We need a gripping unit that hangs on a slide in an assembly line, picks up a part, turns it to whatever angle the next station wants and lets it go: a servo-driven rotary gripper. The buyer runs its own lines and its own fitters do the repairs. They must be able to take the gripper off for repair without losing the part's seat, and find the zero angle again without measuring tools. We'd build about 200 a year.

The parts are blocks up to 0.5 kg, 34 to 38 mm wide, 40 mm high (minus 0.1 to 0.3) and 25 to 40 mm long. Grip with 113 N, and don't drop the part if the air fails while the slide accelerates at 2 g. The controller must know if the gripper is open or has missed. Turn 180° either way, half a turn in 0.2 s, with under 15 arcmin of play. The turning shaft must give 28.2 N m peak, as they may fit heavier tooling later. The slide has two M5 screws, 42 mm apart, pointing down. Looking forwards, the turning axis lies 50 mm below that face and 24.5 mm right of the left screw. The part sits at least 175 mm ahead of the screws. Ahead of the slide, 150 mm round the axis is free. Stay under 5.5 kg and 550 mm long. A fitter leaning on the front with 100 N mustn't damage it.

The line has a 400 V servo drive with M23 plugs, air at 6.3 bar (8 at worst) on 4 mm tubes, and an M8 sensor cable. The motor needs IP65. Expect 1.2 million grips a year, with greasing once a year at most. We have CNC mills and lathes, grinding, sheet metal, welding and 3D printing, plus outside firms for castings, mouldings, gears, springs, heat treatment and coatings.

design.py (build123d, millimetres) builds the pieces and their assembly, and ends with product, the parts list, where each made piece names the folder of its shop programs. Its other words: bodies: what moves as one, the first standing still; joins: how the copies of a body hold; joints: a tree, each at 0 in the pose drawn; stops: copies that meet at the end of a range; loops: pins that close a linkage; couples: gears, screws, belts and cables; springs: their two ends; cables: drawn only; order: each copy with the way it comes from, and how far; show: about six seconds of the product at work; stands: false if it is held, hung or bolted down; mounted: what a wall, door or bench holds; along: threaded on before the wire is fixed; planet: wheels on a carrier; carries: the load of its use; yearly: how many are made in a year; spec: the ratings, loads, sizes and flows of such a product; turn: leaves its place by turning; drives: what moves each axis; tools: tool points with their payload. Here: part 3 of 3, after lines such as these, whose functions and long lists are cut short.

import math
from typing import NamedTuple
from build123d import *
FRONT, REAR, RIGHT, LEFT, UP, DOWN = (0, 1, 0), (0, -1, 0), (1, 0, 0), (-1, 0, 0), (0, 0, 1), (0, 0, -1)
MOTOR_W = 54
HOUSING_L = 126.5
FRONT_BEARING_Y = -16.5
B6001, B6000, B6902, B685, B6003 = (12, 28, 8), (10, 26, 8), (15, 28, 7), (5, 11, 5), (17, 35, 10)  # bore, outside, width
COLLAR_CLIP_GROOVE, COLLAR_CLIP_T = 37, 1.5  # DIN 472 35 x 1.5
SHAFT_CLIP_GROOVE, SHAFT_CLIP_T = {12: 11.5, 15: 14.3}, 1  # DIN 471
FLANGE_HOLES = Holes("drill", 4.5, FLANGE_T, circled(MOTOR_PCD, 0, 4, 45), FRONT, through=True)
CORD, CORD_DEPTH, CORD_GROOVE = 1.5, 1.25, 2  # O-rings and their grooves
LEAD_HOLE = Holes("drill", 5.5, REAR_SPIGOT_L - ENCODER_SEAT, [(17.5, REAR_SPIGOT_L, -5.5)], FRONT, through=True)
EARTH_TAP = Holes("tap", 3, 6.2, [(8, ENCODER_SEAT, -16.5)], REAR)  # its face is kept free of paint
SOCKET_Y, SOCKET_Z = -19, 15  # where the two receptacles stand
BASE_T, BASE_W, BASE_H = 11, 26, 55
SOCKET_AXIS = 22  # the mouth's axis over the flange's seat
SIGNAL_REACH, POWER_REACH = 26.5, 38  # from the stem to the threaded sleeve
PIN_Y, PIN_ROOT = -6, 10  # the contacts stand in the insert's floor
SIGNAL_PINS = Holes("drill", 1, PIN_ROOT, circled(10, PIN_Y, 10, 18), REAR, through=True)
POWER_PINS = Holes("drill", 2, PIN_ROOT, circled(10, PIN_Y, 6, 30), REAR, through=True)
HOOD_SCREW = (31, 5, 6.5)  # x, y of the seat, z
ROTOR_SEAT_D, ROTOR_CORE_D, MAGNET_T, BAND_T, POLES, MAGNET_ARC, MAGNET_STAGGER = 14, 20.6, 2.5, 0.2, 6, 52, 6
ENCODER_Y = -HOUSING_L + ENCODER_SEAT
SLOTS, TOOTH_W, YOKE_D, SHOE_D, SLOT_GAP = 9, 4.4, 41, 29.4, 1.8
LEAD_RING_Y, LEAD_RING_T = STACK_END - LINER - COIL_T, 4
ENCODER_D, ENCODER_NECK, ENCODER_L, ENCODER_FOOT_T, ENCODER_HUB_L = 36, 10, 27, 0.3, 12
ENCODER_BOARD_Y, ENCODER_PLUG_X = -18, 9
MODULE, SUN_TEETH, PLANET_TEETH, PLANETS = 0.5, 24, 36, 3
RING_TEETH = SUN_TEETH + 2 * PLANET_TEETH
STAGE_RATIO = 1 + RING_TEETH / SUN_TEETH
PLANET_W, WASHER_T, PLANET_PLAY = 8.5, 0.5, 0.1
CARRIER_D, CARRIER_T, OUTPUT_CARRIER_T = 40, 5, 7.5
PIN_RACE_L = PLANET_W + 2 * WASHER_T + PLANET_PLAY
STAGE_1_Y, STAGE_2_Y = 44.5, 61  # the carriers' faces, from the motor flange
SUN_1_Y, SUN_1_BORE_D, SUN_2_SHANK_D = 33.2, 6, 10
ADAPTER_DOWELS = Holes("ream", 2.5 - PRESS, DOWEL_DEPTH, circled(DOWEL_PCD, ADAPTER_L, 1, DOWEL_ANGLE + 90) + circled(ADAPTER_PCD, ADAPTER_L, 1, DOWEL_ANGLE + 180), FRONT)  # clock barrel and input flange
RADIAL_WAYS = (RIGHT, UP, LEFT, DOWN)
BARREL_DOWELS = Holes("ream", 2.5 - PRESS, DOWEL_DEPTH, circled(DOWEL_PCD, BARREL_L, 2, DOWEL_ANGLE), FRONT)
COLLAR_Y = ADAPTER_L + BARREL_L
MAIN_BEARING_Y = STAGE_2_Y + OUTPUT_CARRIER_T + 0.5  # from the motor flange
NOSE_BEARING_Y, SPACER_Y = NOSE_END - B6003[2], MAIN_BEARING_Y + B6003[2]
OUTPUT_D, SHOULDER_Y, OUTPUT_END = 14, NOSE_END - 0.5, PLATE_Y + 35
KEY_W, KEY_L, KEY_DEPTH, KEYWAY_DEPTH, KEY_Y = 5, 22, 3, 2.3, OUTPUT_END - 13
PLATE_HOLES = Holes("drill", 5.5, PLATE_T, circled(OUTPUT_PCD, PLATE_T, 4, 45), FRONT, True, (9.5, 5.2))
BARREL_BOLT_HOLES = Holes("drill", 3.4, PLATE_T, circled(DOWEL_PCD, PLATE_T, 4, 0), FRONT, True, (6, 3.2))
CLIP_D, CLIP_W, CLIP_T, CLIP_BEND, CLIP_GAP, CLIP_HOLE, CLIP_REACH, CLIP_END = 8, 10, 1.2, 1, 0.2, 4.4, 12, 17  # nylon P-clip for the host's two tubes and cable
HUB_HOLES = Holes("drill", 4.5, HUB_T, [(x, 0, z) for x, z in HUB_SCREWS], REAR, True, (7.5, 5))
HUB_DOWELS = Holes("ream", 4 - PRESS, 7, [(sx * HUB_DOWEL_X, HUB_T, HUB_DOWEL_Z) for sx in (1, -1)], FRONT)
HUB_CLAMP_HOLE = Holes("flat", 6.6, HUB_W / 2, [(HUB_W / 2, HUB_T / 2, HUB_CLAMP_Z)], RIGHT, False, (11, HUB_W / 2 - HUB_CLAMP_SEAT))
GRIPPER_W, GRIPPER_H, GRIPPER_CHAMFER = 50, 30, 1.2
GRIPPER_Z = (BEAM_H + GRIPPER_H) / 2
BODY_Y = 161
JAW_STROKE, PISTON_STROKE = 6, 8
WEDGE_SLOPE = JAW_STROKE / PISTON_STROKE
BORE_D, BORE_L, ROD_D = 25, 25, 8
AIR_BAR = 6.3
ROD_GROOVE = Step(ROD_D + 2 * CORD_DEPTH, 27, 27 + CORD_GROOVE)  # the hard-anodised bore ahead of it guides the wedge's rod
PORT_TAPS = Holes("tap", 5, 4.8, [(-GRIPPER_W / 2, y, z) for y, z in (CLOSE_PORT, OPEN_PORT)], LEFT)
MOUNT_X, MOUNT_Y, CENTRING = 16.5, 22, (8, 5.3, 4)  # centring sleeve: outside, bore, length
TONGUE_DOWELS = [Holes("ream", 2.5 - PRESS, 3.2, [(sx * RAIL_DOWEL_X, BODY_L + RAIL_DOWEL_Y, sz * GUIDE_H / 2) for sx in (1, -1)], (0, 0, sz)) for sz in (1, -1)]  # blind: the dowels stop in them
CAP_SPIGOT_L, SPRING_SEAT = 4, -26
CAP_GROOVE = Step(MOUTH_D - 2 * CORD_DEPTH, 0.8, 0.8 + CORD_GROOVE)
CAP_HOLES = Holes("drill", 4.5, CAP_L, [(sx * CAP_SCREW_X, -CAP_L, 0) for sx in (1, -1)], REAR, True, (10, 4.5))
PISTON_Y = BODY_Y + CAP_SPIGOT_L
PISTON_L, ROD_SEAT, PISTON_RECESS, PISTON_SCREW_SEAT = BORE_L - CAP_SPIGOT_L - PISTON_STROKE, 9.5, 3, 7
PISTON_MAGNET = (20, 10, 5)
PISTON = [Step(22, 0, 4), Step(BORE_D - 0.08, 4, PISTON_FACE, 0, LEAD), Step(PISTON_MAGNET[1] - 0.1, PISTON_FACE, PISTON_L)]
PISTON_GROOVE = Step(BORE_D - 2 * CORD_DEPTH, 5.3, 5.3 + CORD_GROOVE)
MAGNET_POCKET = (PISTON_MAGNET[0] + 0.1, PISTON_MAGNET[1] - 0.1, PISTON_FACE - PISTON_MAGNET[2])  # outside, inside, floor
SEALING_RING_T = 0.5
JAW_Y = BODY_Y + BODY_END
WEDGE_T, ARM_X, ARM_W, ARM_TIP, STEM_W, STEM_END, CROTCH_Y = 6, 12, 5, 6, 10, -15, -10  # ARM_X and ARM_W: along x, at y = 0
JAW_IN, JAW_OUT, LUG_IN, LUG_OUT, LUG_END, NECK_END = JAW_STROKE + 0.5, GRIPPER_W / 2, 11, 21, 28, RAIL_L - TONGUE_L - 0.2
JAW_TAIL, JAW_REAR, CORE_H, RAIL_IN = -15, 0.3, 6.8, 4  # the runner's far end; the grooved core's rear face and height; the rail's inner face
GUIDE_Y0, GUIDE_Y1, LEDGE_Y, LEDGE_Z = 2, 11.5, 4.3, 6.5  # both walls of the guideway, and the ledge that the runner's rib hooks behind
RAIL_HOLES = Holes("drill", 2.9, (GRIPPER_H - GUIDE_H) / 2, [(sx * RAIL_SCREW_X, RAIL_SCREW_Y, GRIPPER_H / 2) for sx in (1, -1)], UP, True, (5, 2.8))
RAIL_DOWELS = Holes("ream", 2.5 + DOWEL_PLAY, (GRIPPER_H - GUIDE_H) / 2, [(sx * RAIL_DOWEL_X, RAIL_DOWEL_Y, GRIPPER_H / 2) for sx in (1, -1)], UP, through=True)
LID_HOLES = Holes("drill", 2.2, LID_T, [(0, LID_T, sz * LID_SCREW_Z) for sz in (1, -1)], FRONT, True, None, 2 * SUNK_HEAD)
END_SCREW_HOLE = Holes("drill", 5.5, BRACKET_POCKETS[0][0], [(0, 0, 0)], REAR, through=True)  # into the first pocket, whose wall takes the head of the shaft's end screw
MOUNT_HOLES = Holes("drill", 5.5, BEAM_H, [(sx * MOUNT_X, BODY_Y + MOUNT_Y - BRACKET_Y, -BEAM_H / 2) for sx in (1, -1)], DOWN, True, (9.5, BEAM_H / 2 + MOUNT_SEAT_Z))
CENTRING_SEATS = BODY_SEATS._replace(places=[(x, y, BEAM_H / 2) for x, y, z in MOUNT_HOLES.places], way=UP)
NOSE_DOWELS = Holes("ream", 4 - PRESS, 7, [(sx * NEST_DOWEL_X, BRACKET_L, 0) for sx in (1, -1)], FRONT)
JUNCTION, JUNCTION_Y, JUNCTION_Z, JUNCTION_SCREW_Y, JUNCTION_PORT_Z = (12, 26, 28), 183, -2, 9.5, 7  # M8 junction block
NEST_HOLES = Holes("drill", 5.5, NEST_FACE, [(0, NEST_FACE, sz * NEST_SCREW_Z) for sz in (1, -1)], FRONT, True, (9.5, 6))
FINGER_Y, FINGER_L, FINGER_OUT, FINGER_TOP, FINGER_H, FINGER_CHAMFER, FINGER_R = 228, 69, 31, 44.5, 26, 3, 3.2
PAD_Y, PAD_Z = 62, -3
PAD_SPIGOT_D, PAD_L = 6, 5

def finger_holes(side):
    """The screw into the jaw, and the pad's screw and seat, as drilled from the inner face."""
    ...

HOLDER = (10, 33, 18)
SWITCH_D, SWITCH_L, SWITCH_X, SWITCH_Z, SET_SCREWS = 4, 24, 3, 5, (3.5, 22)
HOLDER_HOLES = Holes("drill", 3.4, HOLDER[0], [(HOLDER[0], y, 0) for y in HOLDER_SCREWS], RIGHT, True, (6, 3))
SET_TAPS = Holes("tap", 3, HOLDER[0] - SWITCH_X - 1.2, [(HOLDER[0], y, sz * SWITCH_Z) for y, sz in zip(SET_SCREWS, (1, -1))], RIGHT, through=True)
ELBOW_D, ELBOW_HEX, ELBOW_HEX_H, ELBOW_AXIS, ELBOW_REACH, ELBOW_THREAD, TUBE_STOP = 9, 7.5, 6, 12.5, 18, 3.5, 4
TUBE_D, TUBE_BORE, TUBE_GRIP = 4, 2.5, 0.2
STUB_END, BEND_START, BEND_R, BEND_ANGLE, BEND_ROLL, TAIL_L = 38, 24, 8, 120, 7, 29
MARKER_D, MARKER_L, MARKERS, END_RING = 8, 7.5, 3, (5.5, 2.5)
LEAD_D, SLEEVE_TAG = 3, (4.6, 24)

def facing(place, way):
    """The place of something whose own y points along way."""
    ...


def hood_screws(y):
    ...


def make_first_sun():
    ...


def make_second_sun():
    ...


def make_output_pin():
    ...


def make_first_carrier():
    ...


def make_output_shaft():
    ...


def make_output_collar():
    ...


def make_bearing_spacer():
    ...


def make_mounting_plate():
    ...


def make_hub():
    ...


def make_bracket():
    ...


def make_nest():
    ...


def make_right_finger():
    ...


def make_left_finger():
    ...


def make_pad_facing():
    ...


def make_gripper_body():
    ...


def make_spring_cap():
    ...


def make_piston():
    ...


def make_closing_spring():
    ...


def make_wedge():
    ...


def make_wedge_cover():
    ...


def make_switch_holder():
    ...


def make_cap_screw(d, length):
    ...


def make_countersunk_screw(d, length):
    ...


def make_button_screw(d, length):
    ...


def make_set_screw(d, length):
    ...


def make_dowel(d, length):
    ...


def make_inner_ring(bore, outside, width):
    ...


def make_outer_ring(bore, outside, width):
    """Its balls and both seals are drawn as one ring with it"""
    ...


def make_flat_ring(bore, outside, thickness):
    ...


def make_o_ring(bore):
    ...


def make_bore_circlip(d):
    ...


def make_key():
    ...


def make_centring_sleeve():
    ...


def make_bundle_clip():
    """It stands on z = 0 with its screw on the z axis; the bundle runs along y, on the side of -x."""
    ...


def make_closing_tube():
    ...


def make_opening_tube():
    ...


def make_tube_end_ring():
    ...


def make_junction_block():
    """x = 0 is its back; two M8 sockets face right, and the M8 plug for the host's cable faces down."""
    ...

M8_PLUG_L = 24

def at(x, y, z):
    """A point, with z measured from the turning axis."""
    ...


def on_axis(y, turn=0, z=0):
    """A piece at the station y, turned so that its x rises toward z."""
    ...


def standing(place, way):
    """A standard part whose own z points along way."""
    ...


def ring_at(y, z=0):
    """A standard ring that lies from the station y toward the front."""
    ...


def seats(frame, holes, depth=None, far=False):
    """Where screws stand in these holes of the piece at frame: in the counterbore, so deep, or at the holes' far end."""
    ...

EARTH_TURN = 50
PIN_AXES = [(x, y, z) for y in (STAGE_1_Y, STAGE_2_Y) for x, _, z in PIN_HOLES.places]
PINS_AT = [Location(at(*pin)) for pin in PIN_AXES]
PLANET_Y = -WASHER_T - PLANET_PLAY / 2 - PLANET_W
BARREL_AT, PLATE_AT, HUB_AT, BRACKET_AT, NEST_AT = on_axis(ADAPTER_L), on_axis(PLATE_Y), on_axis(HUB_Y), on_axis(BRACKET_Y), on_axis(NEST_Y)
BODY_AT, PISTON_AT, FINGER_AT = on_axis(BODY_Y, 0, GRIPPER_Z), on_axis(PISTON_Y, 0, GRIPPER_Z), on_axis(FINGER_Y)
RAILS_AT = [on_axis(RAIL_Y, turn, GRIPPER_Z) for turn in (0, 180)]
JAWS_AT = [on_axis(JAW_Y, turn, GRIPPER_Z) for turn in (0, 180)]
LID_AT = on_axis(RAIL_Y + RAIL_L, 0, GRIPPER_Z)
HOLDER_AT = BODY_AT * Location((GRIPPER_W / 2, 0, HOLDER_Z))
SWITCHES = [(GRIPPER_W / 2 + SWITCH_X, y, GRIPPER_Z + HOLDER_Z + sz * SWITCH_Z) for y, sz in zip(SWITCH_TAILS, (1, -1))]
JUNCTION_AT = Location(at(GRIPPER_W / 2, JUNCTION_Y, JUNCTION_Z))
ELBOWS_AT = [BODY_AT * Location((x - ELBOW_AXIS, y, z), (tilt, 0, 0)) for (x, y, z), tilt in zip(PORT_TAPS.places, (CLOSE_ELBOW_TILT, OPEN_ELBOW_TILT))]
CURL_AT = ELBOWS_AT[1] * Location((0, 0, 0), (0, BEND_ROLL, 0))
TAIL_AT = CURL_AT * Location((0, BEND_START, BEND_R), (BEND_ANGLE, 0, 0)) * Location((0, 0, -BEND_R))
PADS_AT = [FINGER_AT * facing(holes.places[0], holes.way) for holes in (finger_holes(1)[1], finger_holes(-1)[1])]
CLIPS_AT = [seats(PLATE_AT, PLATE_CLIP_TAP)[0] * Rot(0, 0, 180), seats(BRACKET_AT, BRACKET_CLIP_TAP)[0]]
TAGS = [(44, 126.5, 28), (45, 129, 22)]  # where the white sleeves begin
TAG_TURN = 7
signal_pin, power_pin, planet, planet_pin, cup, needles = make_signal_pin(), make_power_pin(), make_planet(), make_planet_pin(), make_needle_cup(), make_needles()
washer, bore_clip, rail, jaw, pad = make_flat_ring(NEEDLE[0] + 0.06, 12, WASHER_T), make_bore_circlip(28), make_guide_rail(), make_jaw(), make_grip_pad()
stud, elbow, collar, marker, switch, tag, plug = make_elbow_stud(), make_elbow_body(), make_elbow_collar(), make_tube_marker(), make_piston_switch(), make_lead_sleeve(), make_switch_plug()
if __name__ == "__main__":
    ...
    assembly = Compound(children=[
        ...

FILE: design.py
        on_axis(SUN_1_Y) * make_first_sun(),  # First sun-1
        on_axis(STAGE_1_Y) * make_first_carrier(),  # First carrier-1
        on_axis(STAGE_1_Y + CARRIER_T) * make_second_sun(),  # Second sun-1
        *[place * planet_pin for place in PINS_AT[:PLANETS]],  # Planet pin
        *[place * make_output_pin() for place in PINS_AT[PLANETS:]],  # Output pin
        *[place * Location((0, PLANET_Y, 0), (0, 180 / PLANET_TEETH, 0)) * planet for place in PINS_AT],  # Planet
        *[place * standing((0, PLANET_Y + PLANET_W / 2, 0), FRONT) * cup for place in PINS_AT],  # Needle cup
        *[place * standing((0, PLANET_Y + PLANET_W / 2, 0), FRONT) * needles for place in PINS_AT],  # Needles
        *[place * standing((0, y, 0), FRONT) * washer for y in (-PIN_RACE_L, -WASHER_T) for place in PINS_AT],  # Thrust washer
        ring_at(STAGE_2_Y) * make_inner_ring(*B685),  # Pilot bearing inner-1
        ring_at(STAGE_2_Y) * make_outer_ring(*B685),  # Pilot bearing outer-1
        on_axis(STAGE_2_Y) * make_output_shaft(),  # Output shaft-1
        on_axis(COLLAR_Y) * make_output_collar(),  # Output collar-1
        *[place * make_dowel(2.5, 10) for place in seats(BARREL_AT, BARREL_DOWELS, 5)],  # Collar dowel
        *[place * make_dowel(2.5, 10) for place in seats(on_axis(0), ADAPTER_DOWELS, 5)],  # Adapter dowel
        ring_at(MAIN_BEARING_Y) * make_inner_ring(*B6003),  # Main bearing inner-1
        ring_at(MAIN_BEARING_Y) * make_outer_ring(*B6003),  # Main bearing outer-1
        ring_at(NOSE_BEARING_Y) * make_inner_ring(*B6003),  # Nose bearing inner-1
        ring_at(NOSE_BEARING_Y) * make_outer_ring(*B6003),  # Nose bearing outer-1
        *[ring_at(y) * make_bore_circlip(35) for y in (SPACER_Y, NOSE_BEARING_Y - COLLAR_CLIP_T)],  # Collar circlip
        on_axis(SPACER_Y) * make_bearing_spacer(),  # Bearing spacer-1
        Location(at(0, KEY_Y, OUTPUT_D / 2 - KEY_DEPTH), (0, 0, 90)) * make_key(),  # Key-1
        PLATE_AT * make_mounting_plate(),  # Mounting plate-1
        *[place * make_cap_screw(5, 12) for place in seats(PLATE_AT, PLATE_HOLES)],  # Plate screw
        *[place * make_cap_screw(3, 25) for place in seats(PLATE_AT, BARREL_BOLT_HOLES)],  # Collar screw
        HUB_AT * make_hub(),  # Hub-1
        seats(HUB_AT, HUB_CLAMP_HOLE)[0] * make_cap_screw(6, 25),  # Hub screw-1
        *[place * make_dowel(4, 12) for place in seats(HUB_AT, HUB_DOWELS, 6) + seats(BRACKET_AT, NOSE_DOWELS, 6)],  # Dowel
        BRACKET_AT * make_bracket(),  # Bracket-1
        *[place * make_cap_screw(4, 20) for place in seats(HUB_AT, HUB_HOLES)],  # Bracket screw
        seats(BRACKET_AT, END_SCREW_HOLE, far=True)[0] * make_cap_screw(5, 20),  # Shaft end screw-1
        *[place * make_bundle_clip() for place in CLIPS_AT],  # Bundle clip
        *[place * Pos(0, 0, 2 * CLIP_T + CLIP_GAP) * make_button_screw(4, 8) for place in CLIPS_AT],  # Clip screw
        NEST_AT * make_nest(),  # Nest-1
        *[place * make_cap_screw(5, 25) for place in seats(NEST_AT, NEST_HOLES)],  # Nest screw
        *[place * make_centring_sleeve() for place in seats(BRACKET_AT, CENTRING_SEATS, CENTRING[2] / 2)],  # Centring sleeve
        *[place * make_cap_screw(5, 16) for place in seats(BRACKET_AT, MOUNT_HOLES)],  # Gripper screw
        BODY_AT * make_gripper_body(),  # Gripper body-1
        ring_at(BODY_Y + ROD_GROOVE.y0 + CORD_GROOVE / 2, GRIPPER_Z) * make_o_ring(7.5),  # Rod O-ring-1
        BODY_AT * make_spring_cap(),  # Spring cap-1
        ring_at(BODY_Y + CAP_GROOVE.y0 + CORD_GROOVE / 2, GRIPPER_Z) * make_o_ring(23),  # Cap O-ring-1
        *[place * make_cap_screw(4, 35) for place in seats(BODY_AT, CAP_HOLES)],  # Cap screw
        ring_at(BODY_Y + SPRING_SEAT, GRIPPER_Z) * make_closing_spring(),  # Closing spring-1
        PISTON_AT * make_piston(),  # Piston-1
        ring_at(PISTON_Y + PISTON_GROOVE.y0 + CORD_GROOVE / 2, GRIPPER_Z) * make_o_ring(22),  # Cylinder O-ring-1
        ring_at(PISTON_Y + MAGNET_POCKET[2], GRIPPER_Z) * make_flat_ring(PISTON_MAGNET[1], PISTON_MAGNET[0], PISTON_MAGNET[2]),  # Piston magnet-1
        ring_at(PISTON_Y + PISTON_SCREW_SEAT - SEALING_RING_T, GRIPPER_Z) * make_flat_ring(3.1, 6, SEALING_RING_T),  # Sealing ring-1
        PISTON_AT * standing((0, PISTON_SCREW_SEAT - SEALING_RING_T, 0), REAR) * make_cap_screw(3, 10),  # Piston screw-1
        JAWS_AT[0] * make_wedge(),  # Wedge-1
        *[place * jaw for place in JAWS_AT],  # Jaw
        *[place * rail for place in RAILS_AT],  # Guide rail
        *[seat * make_cap_screw(2.5, 8) for place in RAILS_AT for seat in seats(place, RAIL_HOLES)],  # Rail screw
        *[seat * make_dowel(2.5, 8) for place in RAILS_AT for seat in seats(place, RAIL_DOWELS, RAIL_DOWELS.depth + TONGUE_DOWELS[0].depth)],  # Rail dowel
        LID_AT * make_wedge_cover(),  # Wedge cover-1
        *[place * make_countersunk_screw(2, 6) for place in seats(LID_AT, LID_HOLES)],  # Wedge cover screw
        FINGER_AT * make_right_finger(),  # Right finger-1
        FINGER_AT * make_left_finger(),  # Left finger-1
        *[seats(FINGER_AT, finger_holes(side)[0], far=True)[0] * make_cap_screw(5, 20) for side in (1, -1)],  # Finger screw
        *[place * pad for place in PADS_AT],  # Grip pad
        *[place * standing((0, PAD_L, 0), FRONT) * make_pad_facing() for place in PADS_AT],  # Pad facing
        *[seats(FINGER_AT, finger_holes(side)[1], far=True)[0] * make_cap_screw(3, 8) for side in (1, -1)],  # Pad screw
        *[BODY_AT * Location(place) * stud for place in PORT_TAPS.places],  # Elbow stud
        *[place * elbow for place in ELBOWS_AT],  # Elbow body
        *[place * collar for place in ELBOWS_AT],  # Elbow collar
        ELBOWS_AT[0] * make_closing_tube(),  # Closing tube-1
        CURL_AT * make_opening_tube(),  # Opening tube-1
        *[TAIL_AT * Location((0, 1 + k * (MARKER_L + 0.1), 0)) * marker for k in range(MARKERS)],  # Tube marker
        TAIL_AT * Location((0, 1 + MARKERS * (MARKER_L + 0.1), 0)) * make_tube_end_ring(),  # Tube end ring-1
        HOLDER_AT * make_switch_holder(),  # Switch holder-1
        *[place * make_cap_screw(3, 12) for place in seats(HOLDER_AT, HOLDER_HOLES)],  # Holder screw
        *[Location(at(*tail)) * switch for tail in SWITCHES],  # Piston switch
        *[place * make_set_screw(3, 5) for place in seats(HOLDER_AT, SET_TAPS, HOLDER[0] - SWITCH_X - SWITCH_D / 2 - 5)],  # Switch screw
        JUNCTION_AT * make_junction_block(),  # Junction block-1
        *[JUNCTION_AT * standing((JUNCTION[0] - 4, sy * JUNCTION_SCREW_Y, 0), RIGHT) * make_cap_screw(3, 12) for sy in (1, -1)],  # Junction screw
        *[JUNCTION_AT * facing((JUNCTION[0], 0, sz * JUNCTION_PORT_Z), RIGHT) * plug for sz in (1, -1)],  # Switch plug
        *[Location(at(*start), (0, 0, TAG_TURN - 90)) * tag for start in TAGS],  # Lead sleeve
    ])


def each(name, count, first=1):
    return [f"{name}-{k}" for k in range(first, first + count)]


def put(copies, way=None, travel=30):
    """One step of the order; a group's name begins with @."""
    step = {"put": [copies] if isinstance(copies, str) else copies}
    return {**step, "from": list(way), "travel": travel} if way else step


def group(name, *steps):
    return {"group": name, "steps": list(steps)}


def bearing(name):
    return [f"{name} bearing inner-1", f"{name} bearing outer-1"]


def made(name, material, finish):
    return {name: {"folder": name.lower().replace(" ", "_"), "material": material, "finish": finish}}


def bought(name, sold_as, finish=None, material=None, grams=None, **more):
    entry = {"bought": sold_as, "finish": finish, "material": material, "grams": grams, **more}
    return {name: {key: value for key, value in entry.items() if value is not None}}


def thread(male, d, pitch, start, end):
    return {"male": male, "d": d, "pitch": pitch, "from": list(start), "to": list(end)}


def forward(frame):
    """The way that the y of a placed piece points."""
    return list(frame.y_axis.direction)


def pin_of(k):
    return f"Planet pin-{k}" if k <= PLANETS else f"Output pin-{k - PLANETS}"


def planet_set(k):
    """A planet with its greased needles and washers, threaded on its pin."""
    return group(f"planet {k}", put(pin_of(k)), put(f"Thrust washer-{k}", FRONT, 20),
                 group(f"wheel {k}", put(f"Planet-{k}"), put([f"Needle cup-{k}", f"Needles-{k}"], FRONT, 12)), put(f"@wheel {k}", FRONT, 20),
                 put(f"Thrust washer-{k + 2 * PLANETS}", FRONT, 10))


def receptacle_step(name, pins):
    return [f"{name} hood-1", f"{name} sleeve-1", f"{name} insert-1", *each(f"{name} pin", pins)]


ALUMINIUM, CHROME_MOLY, GEAR_STEEL = "aluminium 6061-T6", "alloy steel 42CrMo4", "case-hardening steel 16MnCr5"
MOTOR_BLACK, DARK_ANODISED, BLACKENED = "#262725 paint", "#3b3b36 anodised aluminium", "blackened steel"
MOTOR_UNIT = "frameless servo motor 48 x 80, bore 14, 9 slots, 6 poles, 600 V, 1.5 A, 0.8 N m, with thermistor"
ENCODER_UNIT = "optical multiturn absolute encoder with its own bearings and spring foot, 128 periods, 4096 turns, 7 to 12 V"
SIGNAL_UNIT, POWER_UNIT = "M23 angled receptacle hood, 10 signal pins, 160 V 7 A", "M23 angled receptacle hood, 6 power pins, 630 V 15 A"
ELBOW_UNIT = "push-in elbow M5, 4 mm tube, slim body, 10 bar"
NEEDLE_UNIT = "drawn cup needle bearing HK0608, 6 x 10 x 8"
HOOD_THREADS = [thread(False, 2, 0.4, start, end) for start, end in zip(hood_screws(0.5), hood_screws(HOOD_SCREW[1] - 11.5))]
BEARINGS = {"Front": 6001, "Rear": 6000, "Input": 6902, "Pilot": 685, "Main": 6003, "Nose": 6003}
BLACK_SCREWS = {"Housing screw": "ISO4762 M3x16", "Cover screw": "ISO7380 M2.5x8", "Receptacle screw": "ISO4762 M2.5x8", "Hood screw": "ISO4762 M2x10", "Motor screw": "ISO7380 M4x16",
                "Adapter screw": "ISO4762 M4x25", "Access plug": "ISO4026 M8x8", "Clamp screw": "ISO4762 M3x12", "Barrel screw": "ISO10642 M4x10", "Rail screw": "ISO4762 M2.5x8",
                "Wedge cover screw": "ISO10642 M2x6", "Piston screw": "ISO4762 M3x10", "Switch screw": "ISO4026 M3x5", "Bracket screw": "ISO4762 M4x20",
                "Collar screw": "ISO4762 M3x25", "Shaft end screw": "ISO4762 M5x20", "Clip screw": "ISO7380 M4x8"}
BRIGHT_SCREWS = {"Earth screw": "ISO7380 M3x6", "Encoder centre screw": "ISO4762 M3x12", "Encoder screw": "ISO4762 M2.5x6", "Base screw": "ISO4762 M2.5x10", "Plate screw": "ISO4762 M5x12",
                "Hub screw": "ISO4762 M6x25", "Nest screw": "ISO4762 M5x25", "Gripper screw": "ISO4762 M5x16", "Cap screw": "ISO4762 M4x35", "Finger screw": "ISO4762 M5x20",
                "Pad screw": "ISO4762 M3x8", "Holder screw": "ISO4762 M3x12", "Junction screw": "ISO4762 M3x12"}
DOWELS = {"Collar dowel": "ISO2338 2.5x10", "Dowel": "ISO2338 4x12", "Rail dowel": "ISO2338 2.5x8", "Adapter dowel": "ISO2338 2.5x10"}
O_RINGS = {"Housing O-ring": "ORING 45x1.5", "Cover O-ring": "ORING 43x1.5", "Cylinder O-ring": "ORING 22x1.5", "Cap O-ring": "ORING 23x1.5",
           "Rod O-ring": "ORING 7.5x1.5", "Receptacle O-ring": "ORING 11x1.5"}
PIECES = [
    made("Motor housing", ALUMINIUM, MOTOR_BLACK), made("Rear housing", ALUMINIUM, MOTOR_BLACK), made("Rear cover", ALUMINIUM, MOTOR_BLACK),
    made("Connector base", ALUMINIUM, MOTOR_BLACK), made("Base gasket", "rubber NBR", "black rubber"), made("Rating label", "PET", "white plastic"),
    made("Motor shaft", "steel C45", "bright steel"),
    made("Adapter", ALUMINIUM, "aluminium"), made("Input flange", ALUMINIUM, "aluminium"), made("Clamp hub", CHROME_MOLY, "bright steel"),
    made("Ring barrel", CHROME_MOLY, BLACKENED), made("First sun", GEAR_STEEL, "bright steel"), made("Second sun", GEAR_STEEL, "bright steel"),
    made("Planet", GEAR_STEEL, "bright steel"), made("Planet pin", GEAR_STEEL, "bright steel"), made("First carrier", CHROME_MOLY, "bright steel"),
    made("Output shaft", CHROME_MOLY, "bright steel"), made("Output collar", ALUMINIUM, "aluminium"),
    made("Output pin", GEAR_STEEL, "bright steel"), made("Bearing spacer", CHROME_MOLY, "bright steel"), made("Pad facing", "rubber NBR", "black rubber"),
    made("Mounting plate", ALUMINIUM, "#b9b9b0 anodised aluminium"), made("Hub", ALUMINIUM, "#b9b9b0 anodised aluminium"), made("Bracket", ALUMINIUM, DARK_ANODISED),
    made("Nest", ALUMINIUM, "#a0a094 anodised aluminium"), made("Right finger", ALUMINIUM, "#2e2e2e anodised aluminium"), made("Left finger", ALUMINIUM, "#2e2e2e anodised aluminium"),
    made("Grip pad", "stainless steel 303", "stainless steel"), made("Gripper body", ALUMINIUM, "#82845f anodised aluminium"), made("Spring cap", ALUMINIUM, "#4c4d3e anodised aluminium"),
    made("Piston", ALUMINIUM, "anodised aluminium"), made("Closing spring", "spring steel", "spring steel"), made("Wedge", GEAR_STEEL, "bright steel"),
    made("Jaw", CHROME_MOLY, BLACKENED), made("Guide rail", CHROME_MOLY, BLACKENED), made("Wedge cover", "steel DC01", BLACKENED), made("Switch holder", ALUMINIUM, DARK_ANODISED),
    bought("Stator stack", MOTOR_UNIT, "steel", "laminated silicon steel", 490), bought("Stator coil", MOTOR_UNIT, "copper", "enamelled copper", 16),
    bought("Stator lead ring", MOTOR_UNIT, "beige plastic", "PBT-GF30 V0", 7), bought("Rotor core", MOTOR_UNIT, "bright steel", "steel", 112),
    bought("Rotor magnet", MOTOR_UNIT, "nickel", "neodymium", 15.6), bought("Rotor band", MOTOR_UNIT, "#b8a878 plastic", "glass-epoxy", 2),
    bought("Encoder case", ENCODER_UNIT, "aluminium", "aluminium", 39), bought("Encoder foot", ENCODER_UNIT, "stainless steel", "stainless spring steel 301", 1, flexible=True),
    bought("Encoder disc", ENCODER_UNIT, "stainless steel", "stainless steel", 12),
    bought("Encoder board", ENCODER_UNIT, "green plastic", "FR4", 8), bought("Encoder plug", "keyed crimp plug, 8 poles, 1.25 pitch", "white plastic", "PA66", 0.5),
    bought("Lead bush", "insulating cable bush 11 x 9.4 x 7.5", "white plastic", "PA66", 0.2),
    bought("Lead liner", "insulating sleeving, 4.5 bore, silicone on glass braid, 2.5 kV", "#b5533c plastic", "silicone", 0.2),
    bought("Earth tag", "crimp ring terminal M3, bare, 0.5 mm2", "tin", "copper", 0.3),
    bought("Earth washer", "spring lock washer M3, DIN 127 B, 3.1 x 6.2 x 0.8", "zinc steel", "zinc steel", 0.11),
    bought("Receptacle foot", "M23 angled receptacle foot, flange 25 x 25", MOTOR_BLACK, "zinc", 38),
    bought("Signal hood", SIGNAL_UNIT, MOTOR_BLACK, "zinc", 42, threads=HOOD_THREADS), bought("Power hood", POWER_UNIT, MOTOR_BLACK, "zinc", 56, threads=HOOD_THREADS),
    *[bought(f"{name} sleeve", unit, "nickel", "brass", 14) for name, unit in (("Signal", SIGNAL_UNIT), ("Power", POWER_UNIT))],
    bought("Signal insert", SIGNAL_UNIT, "#d8d8c8 plastic", "PBT-GF30 V0", 4), bought("Power insert", POWER_UNIT, "#d8d8c8 plastic", "PBT-GF30 V0", 4),
    bought("Signal pin", SIGNAL_UNIT, "gold", "brass"), bought("Power pin", POWER_UNIT, "silver", "brass"),
    *[bought(f"{name} bearing {ring}", f"BEARING {number}") for name, number in BEARINGS.items() for ring in ("inner", "outer")],
    bought("Needle cup", NEEDLE_UNIT, "bright steel", "case-hardened sheet steel", 1.16), bought("Needles", NEEDLE_UNIT, "bright steel", "bearing steel 100Cr6 needles in a steel cage", 0.95),
    bought("Thrust washer", "thrust washer 6 x 12 x 0.5, hardened and polished", "bright steel", "spring steel, hardened", 0.33),
    bought("Bore circlip", "bore circlip DIN 472 28 x 1.2, groove 29.4 x 1.3", BLACKENED, "spring steel", 1.8, flexible=True),
    bought("Collar circlip", "bore circlip DIN 472 35 x 1.5, groove 37 x 1.6", BLACKENED, "spring steel", 3.5, flexible=True),
    *[bought(f"{name} circlip", f"shaft circlip DIN 471 {d} x 1, groove {SHAFT_CLIP_GROOVE[d]} x 1.1", BLACKENED, "spring steel", grams, flexible=True)
      for name, d, grams in (("Motor shaft", 12, 0.5), ("Hub", 15, 0.7))],
    bought("Shaft seal", "rotary shaft seal 12 x 30 x 7, type A, fkm", "black rubber", "rubber FKM", 8),
    bought("Wave washer", "wave spring washer for bearing 6000, 25.6 x 21.4 x 0.3, 40 N", "bright steel", "spring steel", 0.37, flexible=True),
    bought("Key", "parallel key DIN6885 A 5 x 5 x 22, steel C45", "bright steel", "steel C45", 4.1),
    bought("Centring sleeve", "centring sleeve 8 h6 x 5.3 x 4", "bright steel", "hardened steel", 0.9),
    bought("Piston magnet", "ring magnet 20 x 10 x 5, magnetised along, neodymium", "nickel", "neodymium", 8.8),
    bought("Sealing ring", "flat sealing ring 3 x 6 x 0.5, copper, for M3", "copper", "copper", 0.1),
    bought("Elbow stud", ELBOW_UNIT, "brass", "brass", 2.5, threads=[thread(True, 5, 0.8, (0, 0, 0), (ELBOW_THREAD, 0, 0))]),
    bought("Elbow body", ELBOW_UNIT, "#e4e2d2 plastic", "pbt", 1.6), bought("Elbow collar", ELBOW_UNIT, "#c4c6ac plastic", "pom", 0.15),
    bought("Closing tube", "polyurethane air tube 4 x 2.5, clear", "clear", "TPU", 0.3, tube=TUBE_D),
    bought("Opening tube", "polyurethane air tube 4 x 2.5, blue", "#7fb6d6 plastic", "TPU", 0.6, tube=TUBE_D),
    bought("Tube marker", "slide-on marker ring for 4 mm tube", "#d6c414 plastic", "soft PVC", 0.3),
    bought("Tube end ring", "slide-on marker ring for 4 mm tube, short", "#4f9a45 plastic", "soft PVC", 0.05),
    bought("Bundle clip", "nylon P-clip 8 mm, 10 wide, M4, black", "black plastic", "pa6", 0.75, flexible=True),
    bought("Lead sleeve", "marker sleeve for 3 mm cable", "#e8e8d0 plastic", "soft PVC", 0.3),
    bought("Piston switch", "magnetic cylinder switch 4 mm, 2.8 mT, PNP, 24 V 50 mA", "#4a4630 plastic", "PA66", 2),

    bought("Junction block", "junction block, two M8 sockets to one M8 plug, 30 V 2 A", "black plastic", "PBT", 16,
           threads=[thread(False, 8, 1, (JUNCTION[0], 0, sz * JUNCTION_PORT_Z), (JUNCTION[0] - 7, 0, sz * JUNCTION_PORT_Z)) for sz in (1, -1)]),
    bought("Switch plug", "moulded cable plug M8 A, 3 pins, straight, 60 V, 3 A", "black plastic", "TPU", 5, threads=[thread(True, 8, 1, (0, 0, 0), (0, -6, 0))]),
    *[bought(name, size, BLACKENED) for name, size in BLACK_SCREWS.items()], *[bought(name, size, "zinc steel") for name, size in BRIGHT_SCREWS.items()],
    *[bought(name, size) for name, size in {**DOWELS, **O_RINGS}.items()],
]

STAGES = [range(1, PLANETS + 1), range(PLANETS + 1, 2 * PLANETS + 1)]
CARRIED = [[name for k in stage for name in (pin_of(k), f"Needles-{k}", f"Thrust washer-{k}", f"Thrust washer-{k + 2 * PLANETS}")] for stage in STAGES]
MOTOR_TORQUE, TORQUE_LIMIT, INPUT_RPM, EFFICIENCY = 0.8, 1.2, 6000, 0.94  # the drive caps the motor's 2.4 N m and 9000 rpm for the gearbox's sake
RATIO = STAGE_RATIO ** 2
PEAK_TORQUE = round(TORQUE_LIMIT * RATIO * EFFICIENCY, 1)
PAYLOAD_KG, GRIP_FORCE = 0.5, 113  # out at the pads the greased guides leave about 119 N on a 34 mm part at a friction of 0.15, and 33 N with the spring alone
PISTON_FORCE = round(AIR_BAR / 10 * math.pi * BORE_D ** 2 / 4)  # closing, without the spring's 102 to 160 N; opening is 278 N against the spring
WEDGE_TOUCH_Y = ARM_TIP / 2
TUBE_RINGS = [*each("Tube marker", MARKERS), "Tube end ring-1"]

# Motor leads: from the lead ring through the rear housing and the base to the power receptacle
LEAD_X, _, LEAD_Z = LEAD_HOLE.places[0]
SOCKET_AT_Y, MOUTH_X = SOCKET_Y - HOUSING_L, MOTOR_W / 2 + BASE_T + SOCKET_AXIS
ENCODER_CORES, SHEATH_END = 8, (MOUTH_X, SOCKET_AT_Y - 10, SOCKET_Z)  # from here the encoder's cores fan out to their contacts


def pin_root(pins, k, reach, z):
    """Where a lead is crimped into the contact k of a receptacle."""
    return ["frame", at(MOUTH_X + pins.places[k][0], SOCKET_AT_Y - reach + PIN_Y + PIN_ROOT, z + pins.places[k][2]), list(REAR)]


def to_power_pin(k, dy, dz):
    """dy and dz: the lead's place in the bundle."""
    way = (((24, -1.5, -7.3), (1, 0, -0.5)), ((30, -0.3, -12.2), (1, 0.2, -0.7)), ((40, 0, -SOCKET_Z), RIGHT), ((MOUTH_X - 7, 0, -SOCKET_Z), RIGHT))
    return [*[["frame", at(x, SOCKET_AT_Y + y + dy, z + dz), list(heading)] for (x, y, z), heading in way],
            ["frame", at(MOUTH_X + dy, SOCKET_AT_Y - 7, -SOCKET_Z + dz), list(REAR)], pin_root(POWER_PINS, k, POWER_REACH, -SOCKET_Z)]


def stator_lead(colour, d, k, dx, dz):
    return {"d": d, "finish": f"{colour} plastic", "through": [["frame", at(LEAD_X + dx, LEAD_RING_Y - LEAD_RING_T, LEAD_Z + dz), list(REAR)],
                                                              ["frame", at(LEAD_X + dx, ENCODER_Y + 0.5, LEAD_Z + dz), list(REAR)], *to_power_pin(k, dx, dz)]}


def switch_lead(k, coil):
    """From its switch, through its white sleeve and round a coil of spare length to its plug."""
    along = Vector(math.cos(math.radians(TAG_TURN)), math.sin(math.radians(TAG_TURN)), 0)
    plug_end = at(GRIPPER_W / 2 + JUNCTION[0] + M8_PLUG_L, JUNCTION_Y, JUNCTION_Z + (JUNCTION_PORT_Z, -JUNCTION_PORT_Z)[k])
    x, y, z = SWITCHES[k]
    points = [(at(x, y, z), REAR), (at(x, TAGS[k][1] + 0.9 * (TAGS[k][0] - x), z), REAR), (at(*TAGS[k]), along), (Vector(at(*TAGS[k])) + along * SLEEVE_TAG[1], along),
              *[(at(*p), way) for p, way in coil], (plug_end, LEFT)]
    return {"d": LEAD_D, "finish": "black rubber", "through": [["tool", list(p), list(way)] for p, way in points]}


product = {
    "name": "Servo rotary gripping unit",
    "yearly": 200,
    "pieces": {name: entry for piece in PIECES for name, entry in piece.items()},
    "bodies": {
        "frame": ["Mounting plate-1"],
        "rotor": ["Motor shaft-1", "Rotor core-1", *each("Rotor magnet", POLES), "Rotor band-1", "Front bearing inner-1", "Rear bearing inner-1", "Motor shaft circlip-1",
                  "Encoder disc-1", "Encoder centre screw-1", "Clamp hub-1", *each("Clamp screw", 2), "Input bearing inner-1", "Hub circlip-1", "First sun-1"],
        "carrier": ["First carrier-1", "Second sun-1", "Pilot bearing inner-1", *CARRIED[0]],
        **{f"planet {k}": [f"Planet-{k}", f"Needle cup-{k}"] for stage in STAGES for k in stage},
        "tool": ["Output shaft-1", *CARRIED[1], "Pilot bearing outer-1", "Main bearing inner-1", "Nose bearing inner-1", "Bearing spacer-1", "Key-1", "Hub-1", "Hub screw-1",
                 "Shaft end screw-1", "Bundle clip-2", "Clip screw-2", "Tube end ring-1",
                 *each("Dowel", 4), "Bracket-1", *each("Bracket screw", 4), "Nest-1", *each("Nest screw", 2), *each("Centring sleeve", 2), *each("Gripper screw", 2),
                 "Gripper body-1", "Rod O-ring-1", "Spring cap-1", "Cap O-ring-1", *each("Cap screw", 2), "Closing spring-1", *each("Guide rail", 2), *each("Rail screw", 4),
                 *each("Rail dowel", 4), "Wedge cover-1", *each("Wedge cover screw", 2), *each("Elbow stud", 2), *each("Elbow body", 2), *each("Elbow collar", 2),
                 "Closing tube-1", "Opening tube-1", *each("Tube marker", MARKERS), "Switch holder-1", *each("Holder screw", 2), *each("Piston switch", 2), *each("Switch screw", 2),
                 "Junction block-1", *each("Junction screw", 2), *each("Switch plug", 2), *each("Lead sleeve", 2)],
        "piston": ["Piston-1", "Cylinder O-ring-1", "Piston magnet-1", "Sealing ring-1", "Piston screw-1", "Wedge-1"],
        "right jaw": ["Jaw-1", "Right finger-1", "Finger screw-1", "Grip pad-1", "Pad facing-1", "Pad screw-1"],
        "left jaw": ["Jaw-2", "Left finger-1", "Finger screw-2", "Grip pad-2", "Pad facing-2", "Pad screw-2"],
    },
    "joins": [
        ["Rating label-1", "Motor housing-1", "glue"], ["Stator stack-1", "Motor housing-1", "press"], ["Rotor core-1", "Motor shaft-1", "glue"],
        *[[name, "Rotor core-1", "glue"] for name in each("Rotor magnet", POLES)], ["Rotor band-1", "Rotor magnet-1", "glue"],
        ["Front bearing inner-1", "Motor shaft-1", "press"], ["Rear bearing inner-1", "Motor shaft-1", "press"], ["Front bearing outer-1", "Motor housing-1", "press"],
        ["Shaft seal-1", "Motor housing-1", "press"],  # its rubber case is sold oversize, and drawn as fitted
        ["Lead liner-1", "Rear housing-1", "glue"], ["Encoder plug-1", "Encoder board-1", "press"],  # the plug has a friction latch
        # The receptacles are sold sealed; their inserts and contacts latch in
        *[[inner, outer, "press"] for name, pins in (("Signal", SIGNAL_PINS), ("Power", POWER_PINS)) for inner, outer in (
            (f"{name} sleeve-1", f"{name} hood-1"), (f"{name} insert-1", f"{name} sleeve-1"), *((pin, f"{name} insert-1") for pin in each(f"{name} pin", len(pins.places))))],
        ["Clamp hub-1", "Motor shaft-1", "clamp"], ["Input bearing inner-1", "Clamp hub-1", "press"],
        ["First sun-1", "Clamp hub-1", "press"], ["Second sun-1", "First carrier-1", "press"],
        ["Pilot bearing outer-1", "Output shaft-1", "press"],
        *[[pin_of(k), carrier, "press"] for stage, carrier in zip(STAGES, ("First carrier-1", "Output shaft-1")) for k in stage],
        *[[f"Needle cup-{k}", f"Planet-{k}", "press"] for stage in STAGES for k in stage],
        *[[name, "Ring barrel-1", "press"] for name in each("Collar dowel", 2)], *[[name, "Adapter-1", "press"] for name in each("Adapter dowel", 2)],
        *[[f"{name} bearing {ring}-1", seat, "press"] for name in ("Main", "Nose") for ring, seat in (("inner", "Output shaft-1"), ("outer", "Output collar-1"))],
        ["Hub-1", "Output shaft-1", "clamp"], *[[name, "Hub-1", "press"] for name in each("Dowel", 2)], *[[name, "Bracket-1", "press"] for name in each("Dowel", 2, 3)],
        *[[name, "Gripper body-1", "press"] for name in each("Rail dowel", 4)], ["Piston magnet-1", "Piston-1", "glue"], *[[f"Pad facing-{k}", f"Grip pad-{k}", "glue"] for k in (1, 2)],
        # A toothed collet holds each tube; it and the elbow's sealing rings are not drawn
        ["Closing tube-1", "Elbow body-1", "press"], ["Opening tube-1", "Elbow body-2", "press"], *[[name, "Opening tube-1", "press"] for name in TUBE_RINGS],
    ],
    "joints": [
        {"name": "turn", "type": "hinge", "on": "frame", "moves": "tool", "at": at(0, NOSE_BEARING_Y, 0), "axis": list(FRONT), "range": [-180, 180]},
        {"name": "carrier", "type": "hinge", "on": "frame", "moves": "carrier", "at": at(0, STAGE_2_Y, 0), "axis": list(FRONT)},
        {"name": "rotor", "type": "hinge", "on": "frame", "moves": "rotor", "at": at(0, FRONT_BEARING_Y, 0), "axis": list(FRONT)},
        *[{"name": f"planet {k}", "type": "hinge", "on": carrier, "moves": f"planet {k}", "at": at(PIN_AXES[k - 1][0], PIN_AXES[k - 1][1] - PIN_RACE_L / 2, PIN_AXES[k - 1][2]), "axis": list(FRONT)}
          for stage, carrier in zip(STAGES, ("carrier", "tool")) for k in stage],
        {"name": "grip", "type": "slide", "on": "tool", "moves": "piston", "at": at(0, PISTON_Y + PISTON_L / 2, GRIPPER_Z), "axis": list(FRONT), "range": [0, PISTON_STROKE]},
        *[{"name": f"{name} jaw", "type": "slide", "on": "tool", "moves": f"{name} jaw", "at": at(side * (JAW_TAIL + JAW_OUT) / 2, JAW_Y + (GUIDE_Y0 + GUIDE_Y1) / 2, GRIPPER_Z - side * LEDGE_Z),
           "axis": [-side, 0, 0], "range": [0, JAW_STROKE]} for name, side in (("right", 1), ("left", -1))],
    ],
    "stops": [{"joint": "grip", "at": 0, "between": ["Piston-1", "Spring cap-1"]}, {"joint": "grip", "at": PISTON_STROKE, "between": ["Piston-1", "Gripper body-1"]}],
    "couples": [
        *[{"follows": f"planet {k}", "drive": drive, "ratio": -RING_TEETH / PLANET_TEETH, "between": [f"Planet-{k}", "Ring barrel-1"], "planet": True}
          for stage, drive in zip(STAGES[::-1], ("turn", "carrier")) for k in stage],
        {"follows": "carrier", "drive": "turn", "ratio": STAGE_RATIO, "between": ["Second sun-1", f"Planet-{PLANETS + 1}"], "planet": True},
        {"follows": "rotor", "drive": "carrier", "ratio": STAGE_RATIO, "between": ["First sun-1", "Planet-1"], "planet": True},
    ],
    "loops": [{"type": "slot", "between": [f"{name} jaw", "piston"], "at": at(side * (ARM_X + WEDGE_SLOPE * WEDGE_TOUCH_Y), JAW_Y + WEDGE_TOUCH_Y, GRIPPER_Z), "axis": list(UP),
               "along": [side * WEDGE_SLOPE, 1, 0]} for name, side in (("right", 1), ("left", -1))],
    "springs": [{"copy": "Closing spring-1", "from": ["tool", at(0, BODY_Y + SPRING_SEAT, GRIPPER_Z)], "to": ["piston", at(0, PISTON_Y + PISTON_RECESS, GRIPPER_Z)]}],
    "drives": [
        {"joint": "turn", "by": ["Stator stack-1", "Rotor core-1"], "rated": round(MOTOR_TORQUE * RATIO * EFFICIENCY, 1), "peak": PEAK_TORQUE,
         "speed": 6 * INPUT_RPM / RATIO, "brake": False},
        {"joint": "grip", "by": ["Gripper body-1", "Piston-1"], "rated": PISTON_FORCE, "peak": PISTON_FORCE, "speed": 100, "brake": False},
    ],
    "tools": [{"on": "Nest-1", "at": at(0, FINGER_Y + PAD_Y, 0), "payload_kg": PAYLOAD_KG}],
    # The servo drive with its fuses and over-current trip, the 5/2 valve, the fused 24 V supply and the two-channel stop circuit are the host's, and so is the guard round the tooling;
    # the stop is of category 1 (SS1): the drive brakes at its torque limit, which takes 20 ms and 13 degrees from full speed, and only then is its torque taken off; the valve stays as it is.
    # If the mains fail, the drive brakes on its link capacitors and then shorts the winding.
    # Motor: drive output, 3 x 400 V, 1.5 A, 6.8 A peak; power receptacle (630 V, 15 A) to the lead ring by U, V and W of 0.5 mm2; earth to its own screw in the rear housing.
    # Thermistor: the drive's sensor input, 5 V, 1 mA; a pair from the power receptacle to the lead ring.
    # Encoder: the drive's feedback port, 7 to 12 V, 60 mA; eight cores (supply, sine, cosine, data) from the signal receptacle to its plug. There is no brake and no fan.
    # Piston switches: host 24 V, 2 x 50 mA, two inputs; each has three cores to an M8 plug on the junction block, which the host's hose bundle reaches.
    # That bundle, two 4 mm tubes and one cable, is clipped to the plate and under the bracket, with a free loop of 400 between the clips for the whole turn,
    # so that no pull reaches the elbows or the plug. It stays with the host; both air tubes are drawn to their cut ends
    "cables": [
        stator_lead("black", 1.3, 4, -0.8, -0.8), stator_lead("brown", 1.3, 5, 0.8, -0.8), stator_lead("grey", 1.3, 2, -0.8, 0.8),
        stator_lead("white", 0.9, 1, 0.45, 1), stator_lead("white", 0.9, 0, 1.3, 0.4),
        {"d": 1.3, "finish": "#9bbf1a plastic", "through": [
            ["frame", at(EARTH_TAP.places[0][0] + 7 * math.cos(math.radians(EARTH_TURN)), ENCODER_Y - 1.6, EARTH_TAP.places[0][2] + 7 * math.sin(math.radians(EARTH_TURN))),
             [math.cos(math.radians(EARTH_TURN)), 0, math.sin(math.radians(EARTH_TURN))]], *to_power_pin(3, -2.2, 0)]},
        {"d": 2.2, "finish": "grey plastic", "through": [["frame", at(*p), list(way)] for p, way in (
            ((2.4 - ENCODER_PLUG_X, ENCODER_Y - ENCODER_L - 3.5, 0), RIGHT), ((10.5, ENCODER_Y - ENCODER_L - 6.5, 3), RIGHT), ((20, ENCODER_Y - ENCODER_L + 3, 4), FRONT),
            ((19.3, SOCKET_AT_Y - 8, 4.5), (0, 1, 0.15)), ((26, SOCKET_AT_Y, 9.5), (1, 0.15, 0.8)), ((32, SOCKET_AT_Y, 13.5), (1, 0, 0.45)), ((40, SOCKET_AT_Y, SOCKET_Z), RIGHT),
            ((MOUTH_X - 10, SOCKET_AT_Y, SOCKET_Z), RIGHT), (SHEATH_END, REAR))]},
        *[{"d": 0.6, "finish": "white plastic", "through": [["frame", at(*SHEATH_END), list(REAR)], pin_root(SIGNAL_PINS, k, SIGNAL_REACH, SOCKET_Z)]} for k in range(ENCODER_CORES)],
        switch_lead(0, (((89, 139, 26), (0.4, 1, 0)), ((69, 162, 30), (-1, 0.1, 0.1)), ((46, 162, 30), (-1, -0.5, -0.3)), ((40, 150, 20), (0.4, -1, -0.9)),
                        ((66, 139, 17), (1, 0.3, 0.1)), ((91, 156, 10), (0.5, 1, -0.3)))),
        switch_lead(1, (((94, 145, 23), (0.15, 1, 0.2)), ((65, 164, 26), (-1, -0.3, 0)), ((48, 156, 23), (-1, -0.6, -0.9)), ((42, 145, 11), (0.3, -1, -0.7)),
                        ((66, 136, 7), (1, 0, 0.3)), ((91, 156, -1), (0.6, 1, -0.7)))),
    ],
    "order": [
        put("Ring barrel-1"), put(each("Collar dowel", 2), FRONT, 12),
        group("output stage", put("Output collar-1"), put("Collar circlip-1", REAR, 20), put("Collar circlip-2", FRONT, 15), put(bearing("Main"), REAR, 20),
              put("Bearing spacer-1", FRONT, 20), put(bearing("Nose"), FRONT, 12),
              group("output carrier", put("Output shaft-1"), put(bearing("Pilot"), REAR, 10), *[step for k in STAGES[1] for step in (planet_set(k), put(f"@planet {k}", REAR, 20))]),
              put("@output carrier", REAR, 60)),  # a tube backs the nose bearing's inner ring, and the spacer the other's
        put("@output stage", FRONT, 30), put("Mounting plate-1", FRONT, 40), put(each("Plate screw", 4), FRONT, 20), put(each("Collar screw", 4), FRONT, 30),
        # Half of the gear grease goes in behind the output stage, and half behind the first stage, which slides in by hand
        group("first stage", put("First carrier-1"), put("Second sun-1", FRONT, 10), *[step for k in STAGES[0] for step in (planet_set(k), put(f"@planet {k}", REAR, 20))]),
        put("@first stage", REAR, 50),
        group("input", put("Input flange-1"), put(bearing("Input"), REAR, 15), put("Bore circlip-2", REAR, 10),
              group("sun hub", put("Clamp hub-1"), put("First sun-1", FRONT, 15)), put("@sun hub", REAR, 30), put("Hub circlip-1", FRONT, 20),  # a tube backs the inner ring
              group("adapter", put("Adapter-1"), put(each("Adapter dowel", 2), FRONT, 12)), put("@adapter", REAR, 25), put(each("Adapter screw", 4), REAR, 40)),
        put("@input", REAR, 25), *[put(f"Barrel screw-{k + 1}", way, 12) for k, way in enumerate(RADIAL_WAYS)],  # the adapter stops on the barrel's end
        group("motor", put("Motor housing-1"), put("Rating label-1", UP, 5), put(["Stator stack-1", *each("Stator coil", SLOTS), "Stator lead ring-1"], REAR, 110),
              group("rotor", put("Motor shaft-1"), put(["Rotor core-1", *each("Rotor magnet", POLES), "Rotor band-1"], REAR, 125), put(bearing("Rear"), REAR, 30)),
              put("@rotor", REAR, 150), put(bearing("Front"), FRONT, 40), put("Bore circlip-1", FRONT, 35), put("Motor shaft circlip-1", FRONT, 35), put("Shaft seal-1", FRONT, 30),
              group("rear end", put("Rear housing-1"), put("Housing O-ring-1", FRONT, 10), put("Wave washer-1", FRONT, 20)), put("@rear end", REAR, 30),
              put(each("Housing screw", 4), REAR, 20), put("Lead liner-1", REAR, 65), put("Earth tag-1", REAR, 45), put("Earth washer-1", REAR, 45), put("Earth screw-1", REAR, 50),
              put(["Encoder foot-1", "Encoder case-1", "Encoder disc-1", "Encoder board-1"], REAR, 45), put("Encoder centre screw-1", REAR, 45), put(each("Encoder screw", 2), REAR, 50),
              put("Encoder plug-1", REAR, 20),
              group("base", put("Connector base-1"), put("Base gasket-1", LEFT, 8), put(each("Lead bush", 2), RIGHT, 8)), put("@base", RIGHT, 10), put(each("Base screw", 4), RIGHT, 20),
              *[step for k in (1, 2) for step in (group(f"foot {k}", put(f"Receptacle foot-{k}"), put(f"Receptacle O-ring-{k}", LEFT, 5)), put(f"@foot {k}", RIGHT, 10))],
              put(each("Receptacle screw", 8), RIGHT, 8.5),
              put(receptacle_step("Signal", 10), REAR, 30), put(receptacle_step("Power", 6), REAR, 30), put(each("Hood screw", 4), FRONT, 20),
              group("cover", put("Rear cover-1"), put("Cover O-ring-1", FRONT, 10)), put("@cover", REAR, 10), put(each("Cover screw", 4), REAR, 15)),
        put("@motor", REAR, 25), *[{"put": [f"Motor screw-{k + 1}"], "path": [[0, -20, 0], [0, 0, z]]} for k, (x, y, z) in enumerate(FLANGE_HOLES.places)],
        put(each("Clamp screw", 2), RIGHT, 40), put(each("Access plug", 2), RIGHT, 10),
        put("Bundle clip-1", FRONT, 10), put("Clip screw-1", FRONT, 12), put("Key-1", UP, 4),
        group("arm", put("Hub-1"), put(each("Dowel", 2), FRONT, 10), put("Bracket-1", FRONT, 10), put(each("Bracket screw", 4), REAR, 30),
              put("Bundle clip-2", DOWN, 10), put("Clip screw-2", DOWN, 12)),
        put("@arm", FRONT, 35), put("Shaft end screw-1", FRONT, 150), put("Hub screw-1", RIGHT, 55), put(each("Dowel", 2, 3), FRONT, 10), put(each("Centring sleeve", 2), UP, 5),
        # Bores, O-rings, wedge and guides are greased as they go in
        group("gripper", put("Gripper body-1"), put("Rod O-ring-1", REAR, 35),
              group("piston", put("Piston-1"), put("Piston magnet-1", FRONT, 10), put("Cylinder O-ring-1", REAR, 10)), put("@piston", REAR, 35),
              put("Wedge-1", FRONT, 40), put("Sealing ring-1", REAR, 15), put("Piston screw-1", REAR, 25),
              group("lower guide", put("Guide rail-2"), put("Jaw-1", RIGHT, 45)), put("@lower guide", DOWN, 25),
              group("upper guide", put("Guide rail-1"), put("Jaw-2", LEFT, 45)), put("@upper guide", UP, 25),
              put(each("Rail dowel", 2), UP, 12), put(each("Rail dowel", 2, 3), DOWN, 12), put(each("Rail screw", 2), UP, 12), put(each("Rail screw", 2, 3), DOWN, 12),
              put("Wedge cover-1", FRONT, 15), put(each("Wedge cover screw", 2), FRONT, 18), put("Closing spring-1", REAR, 10),  # a press holds the cap on it until the screws bite
              group("cap", put("Spring cap-1"), put("Cap O-ring-1", FRONT, 10)), put("@cap", REAR, 35), put(each("Cap screw", 2), REAR, 45),
              *[put([f"Elbow stud-{k}", f"Elbow body-{k}", f"Elbow collar-{k}"], LEFT, 6) for k in (1, 2)],
              put("Switch holder-1", RIGHT, 5), put(each("Holder screw", 2), RIGHT, 16), put(each("Piston switch", 2), REAR, 25), put(each("Switch screw", 2), RIGHT, 8)),
        put("@gripper", UP, 10), put(each("Gripper screw", 2), DOWN, 45), put("Nest-1", FRONT, 10), put(each("Nest screw", 2), FRONT, 40),
        *[step for k, (name, way, inward) in enumerate((("Right", RIGHT, LEFT), ("Left", LEFT, RIGHT)), 1) for step in (
            group(f"{name} finger", put(f"{name} finger-1"), put(f"Grip pad-{k}", inward, 5), put(f"Pad screw-{k}", way, 10), put(f"Pad facing-{k}", inward, 5)),
            put(f"@{name} finger", way, 15), put(f"Finger screw-{k}", way, 22))],
        put("Junction block-1", RIGHT, 5), put(each("Junction screw", 2), RIGHT, 18), put(each("Switch plug", 2), RIGHT, 8),
        put(each("Lead sleeve", 2), UP, 5),  # these come threaded on the leads
        put("Closing tube-1", forward(ELBOWS_AT[0]), 15),
        group("marked tube", put("Opening tube-1"), *[put(name, forward(TAIL_AT), TAIL_L + 2) for name in TUBE_RINGS]), put("@marked tube", forward(CURL_AT), 15),
    ],
    "show": [{"move": {"grip": PISTON_STROKE}, "seconds": 0.7}, {"move": {"turn": 180}, "seconds": 1.5}, {"move": {"grip": 0}, "seconds": 0.6},
             {"move": {"turn": -90}, "seconds": 1.7}, {"move": {"grip": PISTON_STROKE}, "seconds": 0.5}, {"move": {"turn": 0}, "seconds": 0.8}, {"move": {"grip": 0}, "seconds": 0.4}],
    "stands": False,
    "mounted": ["Mounting plate-1"],
    "carries": [{"on": ["Nest-1"], "newtons": round(PAYLOAD_KG * 9.81)}],
    "spec": {
        "grams": 4400,
        "work": [{"drive": "grip", "by": "fluid", "out": "right jaw", "travel": JAW_STROKE, "newtons": GRIP_FORCE, "rated": PISTON_FORCE}],
        "loads": [{"joint": "turn", "newton_metres": PEAK_TORQUE}, {"in": "Gripper body-1", "bar": 8}],
        "flows": [{"of": "air", "bar": AIR_BAR, "in": [round(v, 2) for v in (elbow * Location((0, ELBOW_REACH, 0))).position], "out": at(0, y, GRIPPER_Z + (BORE_D + PISTON[0].d) / 4)}
                  for elbow, y in zip(ELBOWS_AT, (PISTON_Y + 2, BODY_Y + BORE_L - 3))],
        "mates": [["Mounting plate-1", "M5"], ["Gripper body-1", "M5"]],
    },
}
